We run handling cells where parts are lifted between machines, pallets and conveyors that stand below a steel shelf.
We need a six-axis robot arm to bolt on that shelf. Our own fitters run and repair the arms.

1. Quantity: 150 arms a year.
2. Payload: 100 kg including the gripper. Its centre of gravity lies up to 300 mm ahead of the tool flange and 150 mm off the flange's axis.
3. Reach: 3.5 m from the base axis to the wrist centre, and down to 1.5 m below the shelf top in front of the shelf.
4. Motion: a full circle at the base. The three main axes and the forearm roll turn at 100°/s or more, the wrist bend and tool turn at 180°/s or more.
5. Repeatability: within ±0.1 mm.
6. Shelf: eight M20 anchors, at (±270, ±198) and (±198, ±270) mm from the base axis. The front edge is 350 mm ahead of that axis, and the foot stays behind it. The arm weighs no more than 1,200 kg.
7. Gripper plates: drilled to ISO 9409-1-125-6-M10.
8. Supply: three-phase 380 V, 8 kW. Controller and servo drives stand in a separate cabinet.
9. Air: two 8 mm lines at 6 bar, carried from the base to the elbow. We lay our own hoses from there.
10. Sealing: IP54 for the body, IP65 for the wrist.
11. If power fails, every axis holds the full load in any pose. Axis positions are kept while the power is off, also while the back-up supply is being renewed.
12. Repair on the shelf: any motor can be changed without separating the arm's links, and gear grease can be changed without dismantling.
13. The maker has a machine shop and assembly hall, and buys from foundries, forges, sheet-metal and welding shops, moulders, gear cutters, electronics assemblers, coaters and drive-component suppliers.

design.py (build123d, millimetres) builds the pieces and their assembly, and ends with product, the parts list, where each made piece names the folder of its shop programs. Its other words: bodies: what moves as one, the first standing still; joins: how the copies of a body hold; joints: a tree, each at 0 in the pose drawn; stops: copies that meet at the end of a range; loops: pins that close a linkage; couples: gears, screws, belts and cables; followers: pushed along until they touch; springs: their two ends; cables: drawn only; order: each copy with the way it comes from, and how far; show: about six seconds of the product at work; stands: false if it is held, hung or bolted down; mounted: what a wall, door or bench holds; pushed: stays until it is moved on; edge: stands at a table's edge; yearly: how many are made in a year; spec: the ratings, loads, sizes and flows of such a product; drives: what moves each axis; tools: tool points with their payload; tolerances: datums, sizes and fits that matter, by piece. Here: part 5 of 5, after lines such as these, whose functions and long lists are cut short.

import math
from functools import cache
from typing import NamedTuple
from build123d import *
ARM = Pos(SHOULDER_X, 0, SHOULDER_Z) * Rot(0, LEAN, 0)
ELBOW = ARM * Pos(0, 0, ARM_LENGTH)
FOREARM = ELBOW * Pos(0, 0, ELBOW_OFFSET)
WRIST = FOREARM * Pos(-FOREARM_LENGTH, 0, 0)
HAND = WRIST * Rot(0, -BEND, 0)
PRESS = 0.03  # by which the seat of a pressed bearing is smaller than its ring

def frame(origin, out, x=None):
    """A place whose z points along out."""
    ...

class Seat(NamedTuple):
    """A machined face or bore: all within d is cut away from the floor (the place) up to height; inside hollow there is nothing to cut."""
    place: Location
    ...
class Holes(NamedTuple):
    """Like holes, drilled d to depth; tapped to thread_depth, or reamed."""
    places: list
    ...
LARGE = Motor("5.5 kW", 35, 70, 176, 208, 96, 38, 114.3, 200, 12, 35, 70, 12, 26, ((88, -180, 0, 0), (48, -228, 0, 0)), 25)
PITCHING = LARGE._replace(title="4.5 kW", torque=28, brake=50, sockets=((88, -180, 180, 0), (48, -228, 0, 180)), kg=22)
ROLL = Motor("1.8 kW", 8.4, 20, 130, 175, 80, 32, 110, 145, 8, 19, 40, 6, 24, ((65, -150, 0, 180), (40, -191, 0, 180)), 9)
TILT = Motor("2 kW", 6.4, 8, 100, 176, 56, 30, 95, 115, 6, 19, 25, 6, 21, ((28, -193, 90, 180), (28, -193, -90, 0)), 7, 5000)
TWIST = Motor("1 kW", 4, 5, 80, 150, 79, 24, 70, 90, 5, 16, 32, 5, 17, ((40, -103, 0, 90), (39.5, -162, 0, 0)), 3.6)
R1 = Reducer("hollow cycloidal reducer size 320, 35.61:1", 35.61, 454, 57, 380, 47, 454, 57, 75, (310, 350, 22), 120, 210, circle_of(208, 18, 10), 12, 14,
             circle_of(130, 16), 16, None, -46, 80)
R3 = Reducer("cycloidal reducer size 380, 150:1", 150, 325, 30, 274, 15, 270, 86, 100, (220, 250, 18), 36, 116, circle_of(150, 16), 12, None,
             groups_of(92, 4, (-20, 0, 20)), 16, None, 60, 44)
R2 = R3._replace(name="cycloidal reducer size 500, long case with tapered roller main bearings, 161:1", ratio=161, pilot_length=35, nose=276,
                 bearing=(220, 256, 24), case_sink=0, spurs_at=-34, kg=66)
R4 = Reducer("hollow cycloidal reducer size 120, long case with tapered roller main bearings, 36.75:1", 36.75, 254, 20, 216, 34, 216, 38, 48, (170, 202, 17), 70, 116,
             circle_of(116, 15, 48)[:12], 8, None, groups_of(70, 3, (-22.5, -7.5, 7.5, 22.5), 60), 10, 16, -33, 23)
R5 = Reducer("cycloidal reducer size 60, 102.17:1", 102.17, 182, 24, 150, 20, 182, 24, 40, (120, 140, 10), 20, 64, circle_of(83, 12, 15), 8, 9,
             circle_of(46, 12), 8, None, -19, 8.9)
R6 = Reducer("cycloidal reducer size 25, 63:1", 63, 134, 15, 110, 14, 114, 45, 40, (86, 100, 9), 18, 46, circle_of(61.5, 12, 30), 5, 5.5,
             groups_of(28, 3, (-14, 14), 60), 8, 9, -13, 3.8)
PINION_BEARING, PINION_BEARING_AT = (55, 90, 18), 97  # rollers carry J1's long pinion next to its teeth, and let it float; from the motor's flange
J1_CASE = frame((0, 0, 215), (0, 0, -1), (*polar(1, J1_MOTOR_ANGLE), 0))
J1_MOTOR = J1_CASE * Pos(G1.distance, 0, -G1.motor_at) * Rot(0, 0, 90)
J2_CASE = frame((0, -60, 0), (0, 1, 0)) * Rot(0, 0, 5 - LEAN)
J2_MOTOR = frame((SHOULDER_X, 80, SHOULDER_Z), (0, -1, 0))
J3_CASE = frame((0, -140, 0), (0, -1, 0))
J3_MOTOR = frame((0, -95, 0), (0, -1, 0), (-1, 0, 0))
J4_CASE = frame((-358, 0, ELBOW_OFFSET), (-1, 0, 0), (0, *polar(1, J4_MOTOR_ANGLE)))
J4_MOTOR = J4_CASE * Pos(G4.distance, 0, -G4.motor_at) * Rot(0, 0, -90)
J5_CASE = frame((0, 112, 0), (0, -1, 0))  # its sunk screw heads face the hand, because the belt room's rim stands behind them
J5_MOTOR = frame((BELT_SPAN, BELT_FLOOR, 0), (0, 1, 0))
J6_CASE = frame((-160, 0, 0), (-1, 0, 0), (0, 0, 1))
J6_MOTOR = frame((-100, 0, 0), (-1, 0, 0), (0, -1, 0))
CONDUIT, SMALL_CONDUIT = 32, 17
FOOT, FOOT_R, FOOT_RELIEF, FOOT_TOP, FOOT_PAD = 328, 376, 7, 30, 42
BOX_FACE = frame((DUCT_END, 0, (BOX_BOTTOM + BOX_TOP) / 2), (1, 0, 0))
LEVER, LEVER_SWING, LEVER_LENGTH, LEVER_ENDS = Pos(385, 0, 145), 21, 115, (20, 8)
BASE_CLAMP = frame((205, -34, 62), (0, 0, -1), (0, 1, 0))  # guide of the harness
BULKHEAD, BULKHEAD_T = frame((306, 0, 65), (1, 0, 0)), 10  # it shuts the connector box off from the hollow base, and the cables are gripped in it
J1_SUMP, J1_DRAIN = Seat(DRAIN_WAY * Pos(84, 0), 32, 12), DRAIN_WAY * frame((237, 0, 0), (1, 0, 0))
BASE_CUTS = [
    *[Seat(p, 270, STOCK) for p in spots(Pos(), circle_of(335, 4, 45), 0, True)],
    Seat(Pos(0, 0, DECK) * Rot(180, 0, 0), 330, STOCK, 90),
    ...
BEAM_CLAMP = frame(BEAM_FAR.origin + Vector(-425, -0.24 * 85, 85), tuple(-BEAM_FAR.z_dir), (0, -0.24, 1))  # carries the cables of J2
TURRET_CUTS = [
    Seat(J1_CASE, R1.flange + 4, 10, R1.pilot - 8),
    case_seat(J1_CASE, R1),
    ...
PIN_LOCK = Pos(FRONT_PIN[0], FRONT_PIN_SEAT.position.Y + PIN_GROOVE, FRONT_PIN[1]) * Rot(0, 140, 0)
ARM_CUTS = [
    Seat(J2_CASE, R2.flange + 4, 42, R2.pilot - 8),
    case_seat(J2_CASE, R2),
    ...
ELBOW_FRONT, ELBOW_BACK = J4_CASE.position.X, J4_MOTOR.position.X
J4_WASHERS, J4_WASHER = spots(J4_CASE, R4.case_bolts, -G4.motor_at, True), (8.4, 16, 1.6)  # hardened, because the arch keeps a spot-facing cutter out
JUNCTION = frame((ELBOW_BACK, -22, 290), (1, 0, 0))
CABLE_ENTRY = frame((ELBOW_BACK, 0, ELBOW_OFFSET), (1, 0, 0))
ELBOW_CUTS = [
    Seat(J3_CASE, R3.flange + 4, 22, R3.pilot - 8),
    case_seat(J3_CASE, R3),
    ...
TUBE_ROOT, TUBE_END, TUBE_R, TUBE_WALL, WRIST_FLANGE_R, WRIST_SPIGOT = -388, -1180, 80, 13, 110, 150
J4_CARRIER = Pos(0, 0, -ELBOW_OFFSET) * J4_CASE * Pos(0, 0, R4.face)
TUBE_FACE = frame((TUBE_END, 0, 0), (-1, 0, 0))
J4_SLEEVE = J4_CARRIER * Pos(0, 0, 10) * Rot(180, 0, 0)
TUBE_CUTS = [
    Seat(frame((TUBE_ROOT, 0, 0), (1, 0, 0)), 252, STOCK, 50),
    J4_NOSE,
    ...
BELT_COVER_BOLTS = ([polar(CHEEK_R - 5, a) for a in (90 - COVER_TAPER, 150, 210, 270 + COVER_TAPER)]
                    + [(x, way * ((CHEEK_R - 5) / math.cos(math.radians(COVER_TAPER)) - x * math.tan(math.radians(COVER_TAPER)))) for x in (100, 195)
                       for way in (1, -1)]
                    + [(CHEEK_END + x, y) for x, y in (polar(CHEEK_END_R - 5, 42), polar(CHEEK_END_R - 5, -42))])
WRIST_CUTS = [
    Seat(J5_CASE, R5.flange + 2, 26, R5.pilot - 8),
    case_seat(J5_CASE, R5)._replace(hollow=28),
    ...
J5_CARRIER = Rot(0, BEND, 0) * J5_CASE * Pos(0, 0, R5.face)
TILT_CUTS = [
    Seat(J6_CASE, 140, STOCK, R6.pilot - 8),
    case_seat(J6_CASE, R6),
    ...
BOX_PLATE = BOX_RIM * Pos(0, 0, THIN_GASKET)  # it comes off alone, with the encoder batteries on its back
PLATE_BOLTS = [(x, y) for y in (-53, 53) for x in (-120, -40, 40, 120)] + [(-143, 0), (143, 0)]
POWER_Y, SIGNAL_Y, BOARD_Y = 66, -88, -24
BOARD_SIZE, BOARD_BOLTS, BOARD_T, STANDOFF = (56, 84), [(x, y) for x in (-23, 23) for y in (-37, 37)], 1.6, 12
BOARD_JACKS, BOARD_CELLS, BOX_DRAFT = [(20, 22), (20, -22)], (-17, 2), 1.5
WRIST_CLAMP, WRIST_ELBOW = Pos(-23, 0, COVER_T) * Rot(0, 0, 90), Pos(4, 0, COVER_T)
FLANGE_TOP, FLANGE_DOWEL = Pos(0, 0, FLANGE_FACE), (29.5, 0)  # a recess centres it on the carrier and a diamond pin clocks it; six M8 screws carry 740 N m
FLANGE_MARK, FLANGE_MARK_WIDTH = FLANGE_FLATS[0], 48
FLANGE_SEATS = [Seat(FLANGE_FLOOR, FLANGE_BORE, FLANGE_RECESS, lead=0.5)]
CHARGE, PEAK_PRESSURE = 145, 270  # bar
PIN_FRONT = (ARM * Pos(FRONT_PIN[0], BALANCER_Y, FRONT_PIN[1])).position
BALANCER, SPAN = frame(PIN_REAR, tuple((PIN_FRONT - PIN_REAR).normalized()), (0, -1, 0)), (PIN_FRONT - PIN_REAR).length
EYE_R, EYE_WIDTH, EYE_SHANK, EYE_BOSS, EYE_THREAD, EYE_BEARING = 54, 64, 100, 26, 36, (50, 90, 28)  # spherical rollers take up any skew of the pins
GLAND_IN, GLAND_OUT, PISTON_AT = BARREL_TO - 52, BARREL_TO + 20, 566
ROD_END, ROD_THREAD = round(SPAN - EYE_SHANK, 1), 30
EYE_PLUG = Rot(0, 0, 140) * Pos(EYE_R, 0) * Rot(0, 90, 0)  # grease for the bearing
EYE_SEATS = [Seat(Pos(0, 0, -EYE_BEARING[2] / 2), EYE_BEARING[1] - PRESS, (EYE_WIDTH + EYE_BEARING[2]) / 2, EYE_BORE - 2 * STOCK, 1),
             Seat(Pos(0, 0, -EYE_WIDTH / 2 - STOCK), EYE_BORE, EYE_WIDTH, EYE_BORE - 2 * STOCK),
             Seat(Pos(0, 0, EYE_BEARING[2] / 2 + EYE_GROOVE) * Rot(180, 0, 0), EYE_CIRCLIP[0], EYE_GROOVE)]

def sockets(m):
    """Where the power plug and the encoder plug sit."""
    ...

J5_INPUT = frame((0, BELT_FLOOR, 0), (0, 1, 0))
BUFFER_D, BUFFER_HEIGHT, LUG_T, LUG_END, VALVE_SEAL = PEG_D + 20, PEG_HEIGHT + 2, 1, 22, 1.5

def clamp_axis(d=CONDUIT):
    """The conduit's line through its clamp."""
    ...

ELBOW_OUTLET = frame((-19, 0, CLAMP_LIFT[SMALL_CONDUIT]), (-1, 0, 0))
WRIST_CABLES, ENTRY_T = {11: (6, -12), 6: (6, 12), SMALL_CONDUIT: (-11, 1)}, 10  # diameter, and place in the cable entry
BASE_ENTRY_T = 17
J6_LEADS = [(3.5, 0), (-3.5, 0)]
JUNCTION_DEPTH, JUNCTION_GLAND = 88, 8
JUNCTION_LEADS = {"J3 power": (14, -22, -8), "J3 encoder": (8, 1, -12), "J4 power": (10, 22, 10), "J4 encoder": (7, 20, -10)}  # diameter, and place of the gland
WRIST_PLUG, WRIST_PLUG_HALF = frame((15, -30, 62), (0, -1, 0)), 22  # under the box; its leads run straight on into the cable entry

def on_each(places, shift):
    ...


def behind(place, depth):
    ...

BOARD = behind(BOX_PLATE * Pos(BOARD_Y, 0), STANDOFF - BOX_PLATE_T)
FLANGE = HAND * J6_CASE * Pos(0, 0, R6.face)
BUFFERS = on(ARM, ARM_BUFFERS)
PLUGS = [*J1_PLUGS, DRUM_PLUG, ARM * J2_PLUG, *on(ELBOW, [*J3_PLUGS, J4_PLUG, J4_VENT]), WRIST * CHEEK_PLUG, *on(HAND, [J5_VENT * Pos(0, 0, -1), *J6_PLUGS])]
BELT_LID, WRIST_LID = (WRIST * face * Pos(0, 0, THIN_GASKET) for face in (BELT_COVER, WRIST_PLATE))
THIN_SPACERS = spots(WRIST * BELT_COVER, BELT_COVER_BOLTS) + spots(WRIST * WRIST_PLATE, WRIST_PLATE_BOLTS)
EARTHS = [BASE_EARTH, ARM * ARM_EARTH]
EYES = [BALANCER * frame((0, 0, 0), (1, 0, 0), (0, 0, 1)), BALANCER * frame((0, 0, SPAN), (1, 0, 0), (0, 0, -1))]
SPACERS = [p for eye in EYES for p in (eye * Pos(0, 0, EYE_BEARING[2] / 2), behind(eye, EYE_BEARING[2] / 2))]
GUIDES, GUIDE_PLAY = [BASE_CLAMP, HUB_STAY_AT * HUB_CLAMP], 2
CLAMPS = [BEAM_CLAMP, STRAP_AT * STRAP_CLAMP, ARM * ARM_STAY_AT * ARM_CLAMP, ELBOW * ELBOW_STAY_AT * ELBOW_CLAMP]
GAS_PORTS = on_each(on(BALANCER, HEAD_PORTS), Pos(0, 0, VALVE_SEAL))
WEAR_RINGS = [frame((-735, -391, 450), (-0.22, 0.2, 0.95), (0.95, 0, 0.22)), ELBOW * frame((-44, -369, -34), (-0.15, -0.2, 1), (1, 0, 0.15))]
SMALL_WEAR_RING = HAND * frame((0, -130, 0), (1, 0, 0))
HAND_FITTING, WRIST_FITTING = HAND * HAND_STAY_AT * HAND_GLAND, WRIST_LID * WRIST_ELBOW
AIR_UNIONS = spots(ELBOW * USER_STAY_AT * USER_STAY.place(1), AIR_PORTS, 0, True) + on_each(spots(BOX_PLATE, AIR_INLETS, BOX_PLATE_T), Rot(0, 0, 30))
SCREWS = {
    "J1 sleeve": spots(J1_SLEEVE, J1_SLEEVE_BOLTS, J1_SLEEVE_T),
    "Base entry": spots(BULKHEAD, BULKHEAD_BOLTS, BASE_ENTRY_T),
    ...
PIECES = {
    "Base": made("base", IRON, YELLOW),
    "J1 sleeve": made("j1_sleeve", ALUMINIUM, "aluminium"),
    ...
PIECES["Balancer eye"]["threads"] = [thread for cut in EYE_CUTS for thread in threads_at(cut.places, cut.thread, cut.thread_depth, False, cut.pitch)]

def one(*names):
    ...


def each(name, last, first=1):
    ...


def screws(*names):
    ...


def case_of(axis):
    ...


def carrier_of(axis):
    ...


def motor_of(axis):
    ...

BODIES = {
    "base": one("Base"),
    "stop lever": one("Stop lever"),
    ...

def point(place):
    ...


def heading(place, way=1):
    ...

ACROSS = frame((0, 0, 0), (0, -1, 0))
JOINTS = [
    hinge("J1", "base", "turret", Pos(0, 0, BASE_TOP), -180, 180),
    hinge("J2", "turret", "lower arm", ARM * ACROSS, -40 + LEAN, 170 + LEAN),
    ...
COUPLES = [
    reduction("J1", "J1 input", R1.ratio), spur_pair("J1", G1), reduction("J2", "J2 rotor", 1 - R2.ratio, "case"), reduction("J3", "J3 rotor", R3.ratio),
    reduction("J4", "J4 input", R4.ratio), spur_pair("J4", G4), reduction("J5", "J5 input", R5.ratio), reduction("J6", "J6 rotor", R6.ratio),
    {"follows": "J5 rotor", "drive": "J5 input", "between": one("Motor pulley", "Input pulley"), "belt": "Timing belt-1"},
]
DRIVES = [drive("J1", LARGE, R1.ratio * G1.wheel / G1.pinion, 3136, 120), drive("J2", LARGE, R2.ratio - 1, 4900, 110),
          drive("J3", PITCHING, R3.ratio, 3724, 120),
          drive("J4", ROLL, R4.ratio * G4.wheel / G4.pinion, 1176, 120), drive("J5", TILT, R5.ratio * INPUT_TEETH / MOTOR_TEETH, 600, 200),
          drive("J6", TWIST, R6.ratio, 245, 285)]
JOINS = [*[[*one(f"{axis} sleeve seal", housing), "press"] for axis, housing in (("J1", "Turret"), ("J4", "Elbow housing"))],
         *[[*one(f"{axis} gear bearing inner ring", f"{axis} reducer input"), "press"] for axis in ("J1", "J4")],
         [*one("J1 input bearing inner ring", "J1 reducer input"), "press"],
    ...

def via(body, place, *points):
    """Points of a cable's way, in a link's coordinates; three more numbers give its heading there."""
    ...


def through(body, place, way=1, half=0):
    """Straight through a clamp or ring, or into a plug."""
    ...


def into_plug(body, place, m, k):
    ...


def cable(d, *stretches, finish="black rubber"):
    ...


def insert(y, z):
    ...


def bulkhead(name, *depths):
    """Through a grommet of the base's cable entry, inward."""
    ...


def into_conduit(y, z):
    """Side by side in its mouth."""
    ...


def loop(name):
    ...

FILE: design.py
def from_junction(name):
    _, x, y = JUNCTION_LEADS[name]
    return through("elbow", ELBOW * JUNCTION * Pos(x, y, JUNCTION_DEPTH + JUNCTION_GLAND))


def upward(x, y, bend):
    """From the base's floor into the J1 sleeve."""
    return via("base", Pos(), (x + bend, y, 44, -1, 0, 0), (x, y, 44 + bend, 0, 0, 1))


def along_forearm(d):
    """From the wrist's plug. Gripped in the cable entry and tied together at the tube's end, the cables take up the roll in between."""
    (y, z), outlet = WRIST_CABLES[d], (JUNCTION * WRIST_PLUG).position.X - WRIST_PLUG_HALF
    return via("elbow", FOREARM, *[(x, y, z, -1, 0, 0) for x in (outlet, ELBOW_BACK + ENTRY_T)]) + via("forearm", FOREARM, (TUBE_END, 2 * y, 2 * z, -1, 0, 0))


def to_j2(y, z):
    return through("turret", BEAM_CLAMP * Pos(y, 0, z) * clamp_axis(), -1)


def into_lug(body, place):
    return through(body, place * frame((LUG_END, 0, 3.5), (1, 0, 0)), -1)


GUIDE_AXES, CLAMP_AXES = (on_each(places, clamp_axis()) for places in (GUIDES, CLAMPS))

# Supply: the drives stand in the controller's cabinet (3 x 380 V, 8 kW), and everything comes in by the base's power connector and its encoder connector.
#   motor phases   from the cabinet's six servo drives, 540 V link, by the power connector: 45 A peak on J1 and J2 (4 x 4 mm2, six 70 A poles),
#                  36 A on J3 (4 x 4 mm2, three 40 A poles), 15 A on J4 and J5 (4 x 1.5 mm2) and 9 A on J6 (4 x 0.75 mm2; nine 16 A poles);
#                  the green-yellow core earths each motor and its casting
#   brakes         24 V from the cabinet's brake outputs, 1.3 A on J1 to J3 and 0.6 A on J4 to J6, by the power connector's twelve 10 A poles and a pair in
#                  each power cable; they close without current
#   encoders       5 V 0.2 A each and a serial pair from their drive, by 24 poles of the encoder connector and the screened encoder cables;
#                  3.6 V from the battery board, spliced in behind that connector, while the cabinet is off
#   overheating    a thermal protector in each winding, by a pair in the encoder cable and twelve more poles; it trips the drive
#   stop buttons   on the cabinet and its pendant: they cut the drives' torque and the brakes' 24 V
#   earth          4 mm2 from the power connector to the base, and from the conduit to the lower arm: the two links that carry no motor
#   fuses          the cabinet's breaker and the drives' current limits guard the cores; the battery board limits its cells to 36 mA
# The conduit's bore of 26 mm is 59% full: 25 single cores with thin ETFE insulation (101 mm2), four encoder cables of 6 mm (113) and the hoses (100).
# J6's conduit has a bore of 13 mm for six such cores in a sleeve and one encoder cable, 6 mm each.
# J1 twists the conduit over the 1.2 m from the bulkhead to the strap, 150 degrees a metre: the guides in base and hub let it turn. The cables of J1 and J2
# lie loose beside it, and are held only in the bulkhead and at their far ends.
CABLES = [
    # cores and encoder cables from the connectors into the conduit
    cable(9, insert(POWER_Y - 41, 73), loop("cores 1"), into_conduit(-6, 6)), cable(9, insert(POWER_Y - 48, 79), loop("cores 2"), into_conduit(3, 8)),
    cable(6, insert(SIGNAL_Y - 27, 73), loop("J3 encoder"), into_conduit(-6, -8)), cable(6, insert(SIGNAL_Y - 21, 69), loop("J4 encoder"), into_conduit(-10, -2)),
    cable(6, insert(SIGNAL_Y - 26, 80), loop("J5 encoder"), into_conduit(8, -5)), cable(6, insert(SIGNAL_Y - 23, 59), loop("J6 encoder"), into_conduit(10, 1)),
    cable(CONDUIT, bulkhead("conduit"), through("base", GUIDE_AXES[0], -1, 10), upward(-20, -9, 110), through("turret", GUIDE_AXES[1], -1, 10),
          via("turret", Pos(), (-20, -9, 480, 0, 0, 1), (-90, -90, 640), (-205, -245, 680)), through("turret", CLAMP_AXES[1], -1, 10),
          via("turret", Pos(), (-428, -383, 477), (-580, -438, 408)), through("turret", WEAR_RINGS[0], 1, 12), through("lower arm", CLAMP_AXES[2], 1, 10),
          via("lower arm", ARM, (-10, -326, 330, 0, 0, 1), (-45, -330, 520), (55, -350, 700), (-5, -350, 880)), through("elbow", WEAR_RINGS[1], 1, 12),
          via("elbow", ELBOW, (-65, -360, 136), (-132, -314, 246)), through("elbow", CLAMP_AXES[3], 1, 10), via("elbow", ELBOW, (-203, -57, 290, 0, 1, 0))),
    # J1 and J2: power with brake, and encoder
    cable(8, insert(POWER_Y - 33, 80), loop("J1 power"), bulkhead("J1 power", BASE_ENTRY_T)),
    cable(14, bulkhead("J1 power"), via("base", Pos(), (205, 8, 34)), upward(22, 16, 70),
          via("turret", Pos(), (22, 16, 345, 0, 0, 1), (18, -2, 420), (14, -70, 520), (52, -104, 596)),
          into_plug("turret", J1_MOTOR, LARGE, 0)),
    cable(8, insert(SIGNAL_Y - 16, 80), loop("J1 encoder"), bulkhead("J1 encoder"), via("base", Pos(), (205, -2, 46)), upward(24, -10, 70),
          via("turret", Pos(), (24, -10, 345, 0, 0, 1), (20, -24, 450), (26, -48, 600), (58, -52, 660)), into_plug("turret", J1_MOTOR, LARGE, 1)),
    cable(8, insert(POWER_Y + 49, 77), loop("J2 power"), bulkhead("J2 power", BASE_ENTRY_T)),
    cable(14, bulkhead("J2 power"), via("base", Pos(), (205, 32, 36)), upward(-2, 28, 70),
          via("turret", Pos(), (-2, 28, 345, 0, 0, 1), (-30, 44, 450), (-130, 118, 515)), to_j2(4, 0),
          via("turret", Pos(), (-570, 215, 590)), into_plug("turret", J2_MOTOR, LARGE, 0)),
    cable(8, insert(SIGNAL_Y + 17, 66), loop("J2 encoder"), bulkhead("J2 encoder"), via("base", Pos(), (205, 40, 52)), upward(-22, 26, 70),
          via("turret", Pos(), (-22, 26, 345, 0, 0, 1), (-52, 40, 445), (-140, 128, 500)), to_j2(-8, 0),
          via("turret", Pos(), (-620, 285, 580)), into_plug("turret", J2_MOTOR, LARGE, 1)),
    # earth of the base and of the lower arm
    cable(4, insert(POWER_Y + 44, 68), loop("earth"), bulkhead("earth"), into_lug("base", EARTHS[0]), finish="green rubber"),
    cable(4, via("lower arm", ARM, (-5, -350, 880, 0, 0, 1), (-40, -325, 935)), into_lug("lower arm", EARTHS[1]), finish="green rubber"),
    # air from the base's unions into the conduit
    cable(8, through("base", AIR_UNIONS[2] * Pos(0, 0, -9), -1), loop("air 1"), into_conduit(1, -9), finish="blue rubber"),
    cable(8, through("base", AIR_UNIONS[3] * Pos(0, 0, -9), -1), loop("air 2"), into_conduit(1, 0), finish="blue rubber"),
    # encoder batteries
    *[cable(3, via("base", BOARD, (*jack, BOARD_T + 7, 0, 0, 1), (-14, jack[1] / 2, 42), (-46, jack[1] / 2, 12, 0, 0, -1)), finish="red rubber")
      for jack in BOARD_JACKS],
    # J3 and J4, from the junction box
    cable(14, from_junction("J3 power"), via("elbow", ELBOW, (-20, -20, 240), (95, 65, 160)), into_plug("elbow", ELBOW * J3_MOTOR, PITCHING, 0)),
    cable(8, from_junction("J3 encoder"), via("elbow", ELBOW, (-80, -5, 225), (-60, 50, 130), (-74, 115, 92)),
          into_plug("elbow", ELBOW * J3_MOTOR, PITCHING, 1)),
    cable(10, from_junction("J4 power"), via("elbow", ELBOW, (-126, 18, 310)), into_plug("elbow", ELBOW * J4_MOTOR, ROLL, 0)),
    cable(7, from_junction("J4 encoder"), via("elbow", ELBOW, (-95, 12, 288)), into_plug("elbow", ELBOW * J4_MOTOR, ROLL, 1)),
    # air for the tool
    *[cable(8, via("elbow", ELBOW, (x, 0, 312, 0, 0, 1), (x + 10, 110, z), (x + 16, 215, z - 50)), through("elbow", union * Pos(0, 0, -9)),
            finish="blue rubber") for union, x, z in zip(AIR_UNIONS, (-215, -240), (345, 360))],
    # J5 and J6, from the junction box
    cable(11, along_forearm(11), via("forearm", WRIST, (320, -20, -32)), into_plug("forearm", WRIST * J5_MOTOR, TILT, 0)),
    cable(6, along_forearm(6), via("forearm", WRIST, (320, -26, 36)), into_plug("forearm", WRIST * J5_MOTOR, TILT, 1)),
    cable(SMALL_CONDUIT, along_forearm(SMALL_CONDUIT), via("forearm", WRIST, (322, -24, 0, -1, 0, 0)), through("forearm", WRIST_FITTING * Pos(0, 0, -9))),
    cable(SMALL_CONDUIT, through("forearm", WRIST_FITTING * ELBOW_OUTLET), through("forearm", WRIST_LID * WRIST_CLAMP * Pos(0, 5) * clamp_axis(SMALL_CONDUIT)),
          through("hand", SMALL_WEAR_RING, -1, 7), through("hand", HAND_FITTING, -1)),
    cable(6, through("hand", HAND_FITTING * Pos(*J6_LEADS[0], -9), -1), via("hand", HAND, (-96, -107, -20), (-78, -72, -22), (-50, -54, -4)),
          into_plug("hand", HAND * J6_MOTOR, TWIST, 0)),
    cable(6, through("hand", HAND_FITTING * Pos(*J6_LEADS[1], -9), -1), via("hand", HAND, (-94, -111, 20), (-60, -76, 30), (30, -52, 34)),
          into_plug("hand", HAND * J6_MOTOR, TWIST, 1)),
]


# ---------------------------------------------------------------- order of assembly
def put(copies, place=None, travel=0, way=1):
    """The copies come along the z of a place."""
    return {"put": copies, **({"from": heading(place, way), "travel": travel} if travel else {})}


def drive_in(name, travel=130, then=None, only=None):
    """Screws go in along their own axes; those that lie alike are one step. then: the way from which they reach that axis."""
    steps = {}
    for k, (copy, place) in enumerate(zip(screws(name), SCREWS[name])):
        if only is None or k in only:
            steps.setdefault(tuple(heading(place)), []).append(copy)
    return [{"put": copies, **({"path": [[travel * v for v in way], then]} if then else {"from": list(way), "travel": travel})}
            for way, copies in steps.items()]


def group(name, *steps):
    return {"group": name, "steps": list(steps)}


def rings(name, k=1):
    return [f"{name} inner ring-{k}", f"{name} outer ring-{k}"]


def reducer_group(axis, place, own_input, *more):
    unit = case_of(axis) + carrier_of(axis) + one(f"{axis} reducer input") * own_input + rings(f"{axis} input bearing") * (axis in ("J1", "J4"))
    return group(f"{axis} reducer", put(unit),
                 put(one(f"{axis} case O-ring"), place, 150, -1), put(one(f"{axis} carrier O-ring"), place, 20), *more)


def motor_group(axis, place, gear, screw_name):
    """gear: a copy, or a group that is built before."""
    return group(f"{axis} motor", put(motor_of(axis) + one(f"{axis} motor rotor")), put(one(f"{axis} motor O-ring"), place, 100), put([gear], place, 100),
                 put(screws(screw_name), place, 130))


def plugs_on(axis, place, m):
    return [put([f"{axis} motor plug-{k + 1}"], place * socket_at, m.plug / 3 + 1) for k, socket_at in enumerate(sockets(m))]


def mount_motor(axis, place, m, gear, screw_name, travel=250):
    return [motor_group(axis, place, gear, screw_name), put([f"@{axis} motor"], place, travel, -1), *drive_in(f"{axis} motor"), *plugs_on(axis, place, m)]


def one_by_one(name, places, first=1, travel=60):
    return [put([f"{name}-{k + first}"], place, travel) for k, place in enumerate(places)]


UP, ELBOW_J4, WRIST_J5 = Pos(), ELBOW * J4_CASE, WRIST * J5_CASE
ORDER = [
    put(one("Base")), put(one("Conduit guide", "Earth lug"), BASE_CLAMP, 80), *drive_in("Clamp", only=range(2)), *drive_in("Earth", only=[0]),
    put(one("Base entry"), BULKHEAD, 80), *drive_in("Base entry"), put(one("Drain plug"), J1_DRAIN, 60),
    put(one("J1 sleeve O-ring"), UP, 60), put(one("J1 sleeve"), UP, 60), *drive_in("J1 sleeve"), put(one("Stop lever"), UP, 40), put(screws("Lever"), UP, 50),
    group("connector plate", put(one("Connector plate")), put(each("Board standoff", 4), BOX_PLATE, 30, -1), put(each("Air union", 4, 3), BOX_PLATE, 20),
          put(each("Union nut", 4, 3), BOX_PLATE, 20, -1),
          put(one("Power connector", "Encoder connector"), BOX_PLATE, 40), *drive_in("Connector"), put(one("Battery board"), BOARD, 30), *drive_in("Board")),
    put(one("Box gasket"), BOX_FACE, 80), put(each("Box spacer", 4), BOX_FACE, 80), put(one("Connector box"), BOX_FACE, 80), *drive_in("Box"),
    put(one("Plate gasket"), BOX_FACE, 30), put(each("Plate spacer", len(PLATE_BOLTS)), BOX_FACE, 30), put(["@connector plate"], BOX_FACE, 60), *drive_in("Plate"),
    group("J1 centre shaft", put(one("J1 reducer input")), put(one("J1 centre gear"), J1_CASE, 60, -1), *drive_in("J1 gear"), put(rings("J1 gear bearing"), J1_CASE, 30, -1)),
    reducer_group("J1", J1_CASE, False, put(["@J1 centre shaft"], J1_CASE, 160, -1)),
    group("turret", put(one("Turret")), put(one("J1 sleeve seal"), J1_CASE, 200), put(["@J1 reducer"], J1_CASE, 200), *drive_in("J1 case")),
    put(["@turret"], UP, 250), *drive_in("J1 carrier"), put(one("Hub bracket", "Conduit strap"), UP, 350), *drive_in("Turret bracket"),
    put(["Conduit guide-2"], GUIDES[1], 30), *drive_in("Clamp", 20, [0, 0, 350], only=range(2, 4)),
    put(one("J1 pinion bearing outer ring"), J1_MOTOR, 130, -1), group("J1 pinion", put(one("J1 pinion")), put(one("J1 pinion bearing inner ring"), J1_MOTOR, 120, -1)),
    *mount_motor("J1", J1_MOTOR, LARGE, "@J1 pinion", "J1 pinion"),
    *one_by_one("Grease plug", PLUGS[:3]), put(one("Conduit clamp"), BEAM_CLAMP, 30), *drive_in("Clamp", only=range(4, 6)),
    reducer_group("J2", ARM * J2_CASE, False),
    group("lower arm", put(one("Lower arm")), put(["@J2 reducer"], ARM * J2_CASE, 100), *drive_in("J2 case"),
          put(each("Stop buffer", 3), BUFFERS[0], 30), *drive_in("Buffer"), *one_by_one("Grease plug", PLUGS[3:4], 4)),
    put(["@lower arm"], ACROSS, 400), *drive_in("J2 carrier"), *mount_motor("J2", J2_MOTOR, LARGE, "J2 reducer input-1", "J2 input"),
    *[group(f"eye {k}", put([f"Balancer eye-{k}"]), put(rings("Eye bearing", k), EYES[k - 1], 70), put([f"Eye circlip-{k}"], EYES[k - 1], 30),
            put([f"Eye plug-{k}"], EYES[k - 1] * EYE_PLUG, 20), *one_by_one("Pin spacer", SPACERS[2 * k - 2:2 * k], 2 * k - 1)) for k in (1, 2)],
    group("piston", put(one("Piston")), put(one("Piston rod"), BALANCER, 40)),
    group("gland", put(one("Balancer gland")), *[put(one(name), BALANCER, 60) for name in ("Rod bush", "Rod wiper")],
          *[put([copy], BALANCER, 30, -1) for copy in ("Rod seal-1", "Gland circlip-1", "Back-up ring-2", "Gland O-ring-1")]),
    group("balancer", put(one("Balancer head")), *[put(one(name), BALANCER, 20) for name in ("Back-up ring", "Head O-ring")],
          put(each("Valve seal", 3), GAS_PORTS[0], 20),
          *[put(one(name), GAS_PORTS[0], 30) for name in ("Burst disc", "Fill valve", "Pressure gauge")], put(one("Balancer barrel"), BALANCER, 60),
          put(["@piston"], BALANCER, 110), put(["@gland"], BALANCER, 440), put(one("Boot"), BALANCER, 400),
          put(["@eye 1"], BALANCER, 50, -1), put(["@eye 2"], BALANCER, 50)),
    # the balancer goes in with its oil but no gas, and is charged when both pins are locked
    {"put": ["@balancer"], "path": [[-250, 0, -17], [0, 0, -129], [-140, 0, 0], [0, -400, 0]]},
    put(one("Rear pin"), ACROSS, 140), *drive_in("Rear pin"), put(one("Front pin"), ACROSS, 160), put(screws("Pin lock"), ARM * PIN_LOCK, 60),
    put(one("Pin cap"), ACROSS, 60),
    reducer_group("J3", ELBOW * J3_CASE, False), reducer_group("J4", ELBOW_J4, True),
    group("forearm", put(one("Forearm tube")), *[put(one(name), FOREARM * J4_SLEEVE, 40) for name in ("J4 sleeve O-ring", "J4 sleeve")], *drive_in("J4 sleeve"),
          put(one("Wrist dowel"), FOREARM * TUBE_FACE, 30),
          put(["@J4 reducer"], ELBOW_J4, 160, -1), *drive_in("J4 carrier"), put(one("J4 centre gear"), ELBOW_J4, 80, -1), *drive_in("J4 gear"),
          put(rings("J4 gear bearing"), ELBOW_J4, 80, -1)),
    group("elbow", put(one("Elbow housing")), put(["@J3 reducer"], ELBOW * J3_CASE, 150), *drive_in("J3 case"), put(one("J4 sleeve seal"), ELBOW_J4, 120),
          put(["@forearm"], ELBOW_J4, 150), put(each("J4 case washer", len(J4_WASHERS)), ELBOW_J4, 130, -1), *drive_in("J4 case"),
          put(one("Cable entry"), ELBOW * CABLE_ENTRY, 350), *drive_in("Cable entry"),
          *mount_motor("J4", ELBOW * J4_MOTOR, ROLL, "J4 pinion-1", "J4 pinion", 100),
          *mount_motor("J3", ELBOW * J3_MOTOR, PITCHING, "J3 reducer input-1", "J3 input", 350), put(one("Junction box", "Wrist plug"), ELBOW * JUNCTION, 350),
          *drive_in("Junction"), *one_by_one("Grease plug", PLUGS[4:8], 5)),
    put(["@elbow"], ACROSS, 400, -1), *drive_in("J3 carrier"), put(one("Head cover"), ACROSS, 150), *drive_in("Head cover"), put(["Earth lug-2"], ACROSS, 150),
    *drive_in("Earth", only=[1]),
    reducer_group("J6", HAND * J6_CASE, False),
    group("hand", put(one("Tilting housing")), put(["@J6 reducer"], FLANGE, 60), *drive_in("J6 case"), *one_by_one("Grease plug", PLUGS[9:], 10)),
    reducer_group("J5", WRIST_J5, True),
    group("J5 motor", put(motor_of("J5") + one("J5 motor rotor")), put(one("Motor plate"), WRIST * J5_MOTOR, 40), *drive_in("J5 motor"),
          put(one("Motor pulley"), WRIST * J5_MOTOR, 40),
          put(screws("Pulley")[:1], WRIST * J5_MOTOR, 30), *plugs_on("J5", WRIST * J5_MOTOR, TILT)),

    group("wrist", put(one("Wrist body")), put(rings("J5 input bearing"), WRIST_J5, 80), put(one("J5 input seal"), WRIST_J5, 80),
          put(["@J5 reducer"], WRIST_J5, 100), *drive_in("J5 case"),
          put(["@J5 motor"], WRIST * J5_MOTOR, 260), *drive_in("Motor plate"), put(one("Input pulley"), WRIST * J5_INPUT, 50),
          put(screws("Pulley")[1:], WRIST * J5_INPUT, 30),
          {"put": one("Timing belt"), "in_place": "wound"},  # the endless belt is hooked over the flanged pulley, slid onto the plain one and tensioned by the motor plate
          put(one("Belt gasket"), BELT_LID, 30), put(each("Cover spacer", len(BELT_COVER_BOLTS)), BELT_LID, 30), put(one("Belt cover"), BELT_LID, 30),
          *drive_in("Belt cover"), *one_by_one("Grease plug", PLUGS[8:9], 9),
          put(["@hand"], WRIST_J5, 200), *drive_in("J5 carrier"), put(one("Flange dowel"), FLANGE, 20), put(one("Tool flange"), FLANGE, 30),
          *drive_in("J6 carrier"), put(screws("Zero mark"), FLANGE * FLANGE_MARK, 20),
          motor_group("J6", HAND * J6_MOTOR, "J6 reducer input-1", "J6 input"), {"put": ["@J6 motor"], "path": [heading(FLANGE, -60), [0, -200, 0]]},
          *drive_in("J6 motor", 190, [0, -200, 0]), *plugs_on("J6", HAND * J6_MOTOR, TWIST)),
    put(["@wrist"], FOREARM * TUBE_FACE, 60),
    *[put(each("Wrist washer", 3 * k + 3, 3 * k + 1), FOREARM * TUBE_FACE * Rot(0, 0, 90 * k) * Rot(0, 90, 0), 60) for k in range(4)],
    *[step for k in range(4) for step in drive_in("Wrist", 47, heading(FOREARM * TUBE_FACE * Rot(0, 0, 90 * k) * Rot(0, 90, 0), 150), range(3 * k, 3 * k + 3))],
    put(one("Arm bracket", "Elbow bracket"), ACROSS, 100), put(one("Air bracket"), ACROSS, 40, -1), *drive_in("Bracket"),
    *one_by_one("Conduit clamp", CLAMPS[1:], 2), *drive_in("Clamp", only=range(6, 12)), *one_by_one("Wear ring", WEAR_RINGS, travel=30),
    *one_by_one("Air union", AIR_UNIONS[:2], travel=20), put(each("Union nut", 2), AIR_UNIONS[0], 20, -1),
    group("wrist plate", put(one("Wrist plate")), put(one("Conduit elbow"), ACROSS, 30), put(["Fitting nut-2"], ACROSS, 20, -1)),
    put(one("Wrist gasket"), ACROSS, 30), put(each("Cover spacer", len(THIN_SPACERS), len(BELT_COVER_BOLTS) + 1), ACROSS, 30),
    put(["@wrist plate"], ACROSS, 30), *drive_in("Wrist plate"),
    put(one("Wrist clamp"), ACROSS, 30), *drive_in("Wrist clamp"), put(one("Hand bracket"), ACROSS, 30), *drive_in("Hand bracket"),
    put(one("Conduit fitting"), HAND_FITTING, 20), put(one("Fitting nut"), HAND_FITTING, 12, -1), put(one("Small wear ring"), ACROSS, 30),
]


PRESSED = [bearing[1] - PRESS for bearing in (EYE_BEARING, PINION_BEARING)]
POSITIONS = {180: 0.08, 500: 0.12, 900: 0.15, 1300: 0.18}  # up to a distance from the datum; the long castings have a closest band of their own


def drawing(face, d, cuts, closest=0):
    """A piece is measured from a seating face and the register of diameter d in it. Registers, bearing seats and pin bores are held to grade 7 and to their places.
    That keeps J1's gear centres within 0.08 and J4's within 0.12, which takes 0.06 and 0.09 of the backlash; the links' lengths are calibrated."""
    registers = [cut for cut in cuts if isinstance(cut, Seat) and cut.lead]
    on_wall = lambda seat: point(seat.place * Pos(seat.d / 2, 0, seat.height / 2))
    datum = next(seat for seat in registers if seat.d == d)
    zone = lambda place: next(max(band, closest) for reach, band in POSITIONS.items() if (place.position - datum.place.position).length <= reach)
    bores = [{"at": on_wall(seat), "size": "JS7" if seat.d in PRESSED else "H7", "ra": 1.6, **({} if seat is datum else {"position": zone(seat.place)})}
             for seat in registers]
    pins = [{"at": point(place * Pos(cut.d / 2, 0, -4)), "size": "H7", "position": zone(place)}
            for cut in cuts if isinstance(cut, Holes) and cut.reamed for place in cut.places]
    return {"general": "ISO 2768-mK", "datums": [point(face), on_wall(datum)], "features": bores + pins}


TOLERANCES = {
    "Base": drawing(J1_CASE * Pos(R1.bearing[0] / 2 - 3, 0, R1.face), R1.bearing[0], BASE_CUTS),
    "Turret": drawing(J1_CASE * Pos(R1.pilot / 2 + 5, 0), R1.pilot, TURRET_CUTS, 0.15),
    "Lower arm": drawing(J2_CASE * Pos(R2.pilot / 2 + 3, 0), R2.pilot, ARM_CUTS, 0.12),
    "Elbow housing": drawing(J3_CASE * Pos(R3.pilot / 2 + 3, 0), R3.pilot, ELBOW_CUTS),
    "Forearm tube": drawing(J4_CARRIER * Pos(R4.bearing[0] / 2 - 3, 0), R4.bearing[0], TUBE_CUTS, 0.12),
    "Wrist body": drawing(J5_CASE * Pos(R5.pilot / 2 + 3, 0), R5.pilot, WRIST_CUTS),
    "Tilting housing": drawing(J5_CARRIER * Pos(R5.bearing[0] / 2 - 3, 0), R5.bearing[0], TILT_CUTS),
    "Tool flange": drawing(Pos(R6.bearing[0] / 2 - 2, 0), R6.bearing[0], [Seat(behind(Pos(), 0), R6.bearing[0], 3, lead=0.5), *FLANGE_SEATS]),
    "Balancer eye": drawing(Pos(EYE_SHANK, 0, EYE_BOSS - 2), EYE_SEATS[0].d, EYE_SEATS),
}

product = {
    "name": "Six-axis shelf-mounted handling robot arm, 100 kg, 3.5 m",
    "yearly": 150,
    "pieces": PIECES,
    "bodies": BODIES,
    "joins": JOINS,
    "joints": JOINTS,
    "couples": COUPLES,
    "loops": [{"between": ["balancer rod", "lower arm"], "at": list(PIN_FRONT), "axis": [0, 1, 0]}],
    "followers": [{"joint": "stop lever", "between": one("Stop lever", "Turret"), "pushed": True}],
    "stops": [{"joint": "stop lever", "at": way * LEVER_SWING, "between": one("Stop lever", "Base")} for way in (-1, 1)],
    "springs": [{"copy": "Boot-1", "from": ["balancer", point(BALANCER * Pos(0, 0, GLAND_OUT))], "to": ["balancer rod", point(BALANCER * Pos(0, 0, ROD_END))]}],
    "drives": DRIVES,
    "tools": [{"on": "Tool flange-1", "at": point(FLANGE * FLANGE_TOP), "payload_kg": 100}],
    "tolerances": TOLERANCES,
    "cables": CABLES,
    "order": ORDER,
    "show": [
        {"move": {"J1": 35, "J2": 85, "J3": 10, "J5": -5}, "seconds": 1.6},
        {"move": {"J2": 110, "J3": -20, "J5": 0, "J6": 90}, "seconds": 0.8},
        {"move": {"J1": -20, "J2": 45, "J3": 0, "J4": 90, "J5": 40}, "seconds": 1.4},
        {"move": {"J1": -70, "J2": 95, "J3": -15, "J4": 180, "J5": -70, "J6": -90}, "seconds": 1.3},
        {"move": {"J1": 0, "J2": 0, "J3": 0, "J4": 0, "J5": 0, "J6": 0}, "seconds": 1.9},
    ],
    "stands": False,  # it is anchored on a shelf, inside a fence
    "mounted": one("Base"),
    "edge": [-1, 0, FOOT + 20],
    "spec": {"grams": 1050000, "volts": 380, "watts": 8000, "ip": 54, "mates": [["Tool flange-1", "PCD 125"]],
             "loads": [{"in": "Balancer barrel-1", "bar": PEAK_PRESSURE}]},
}
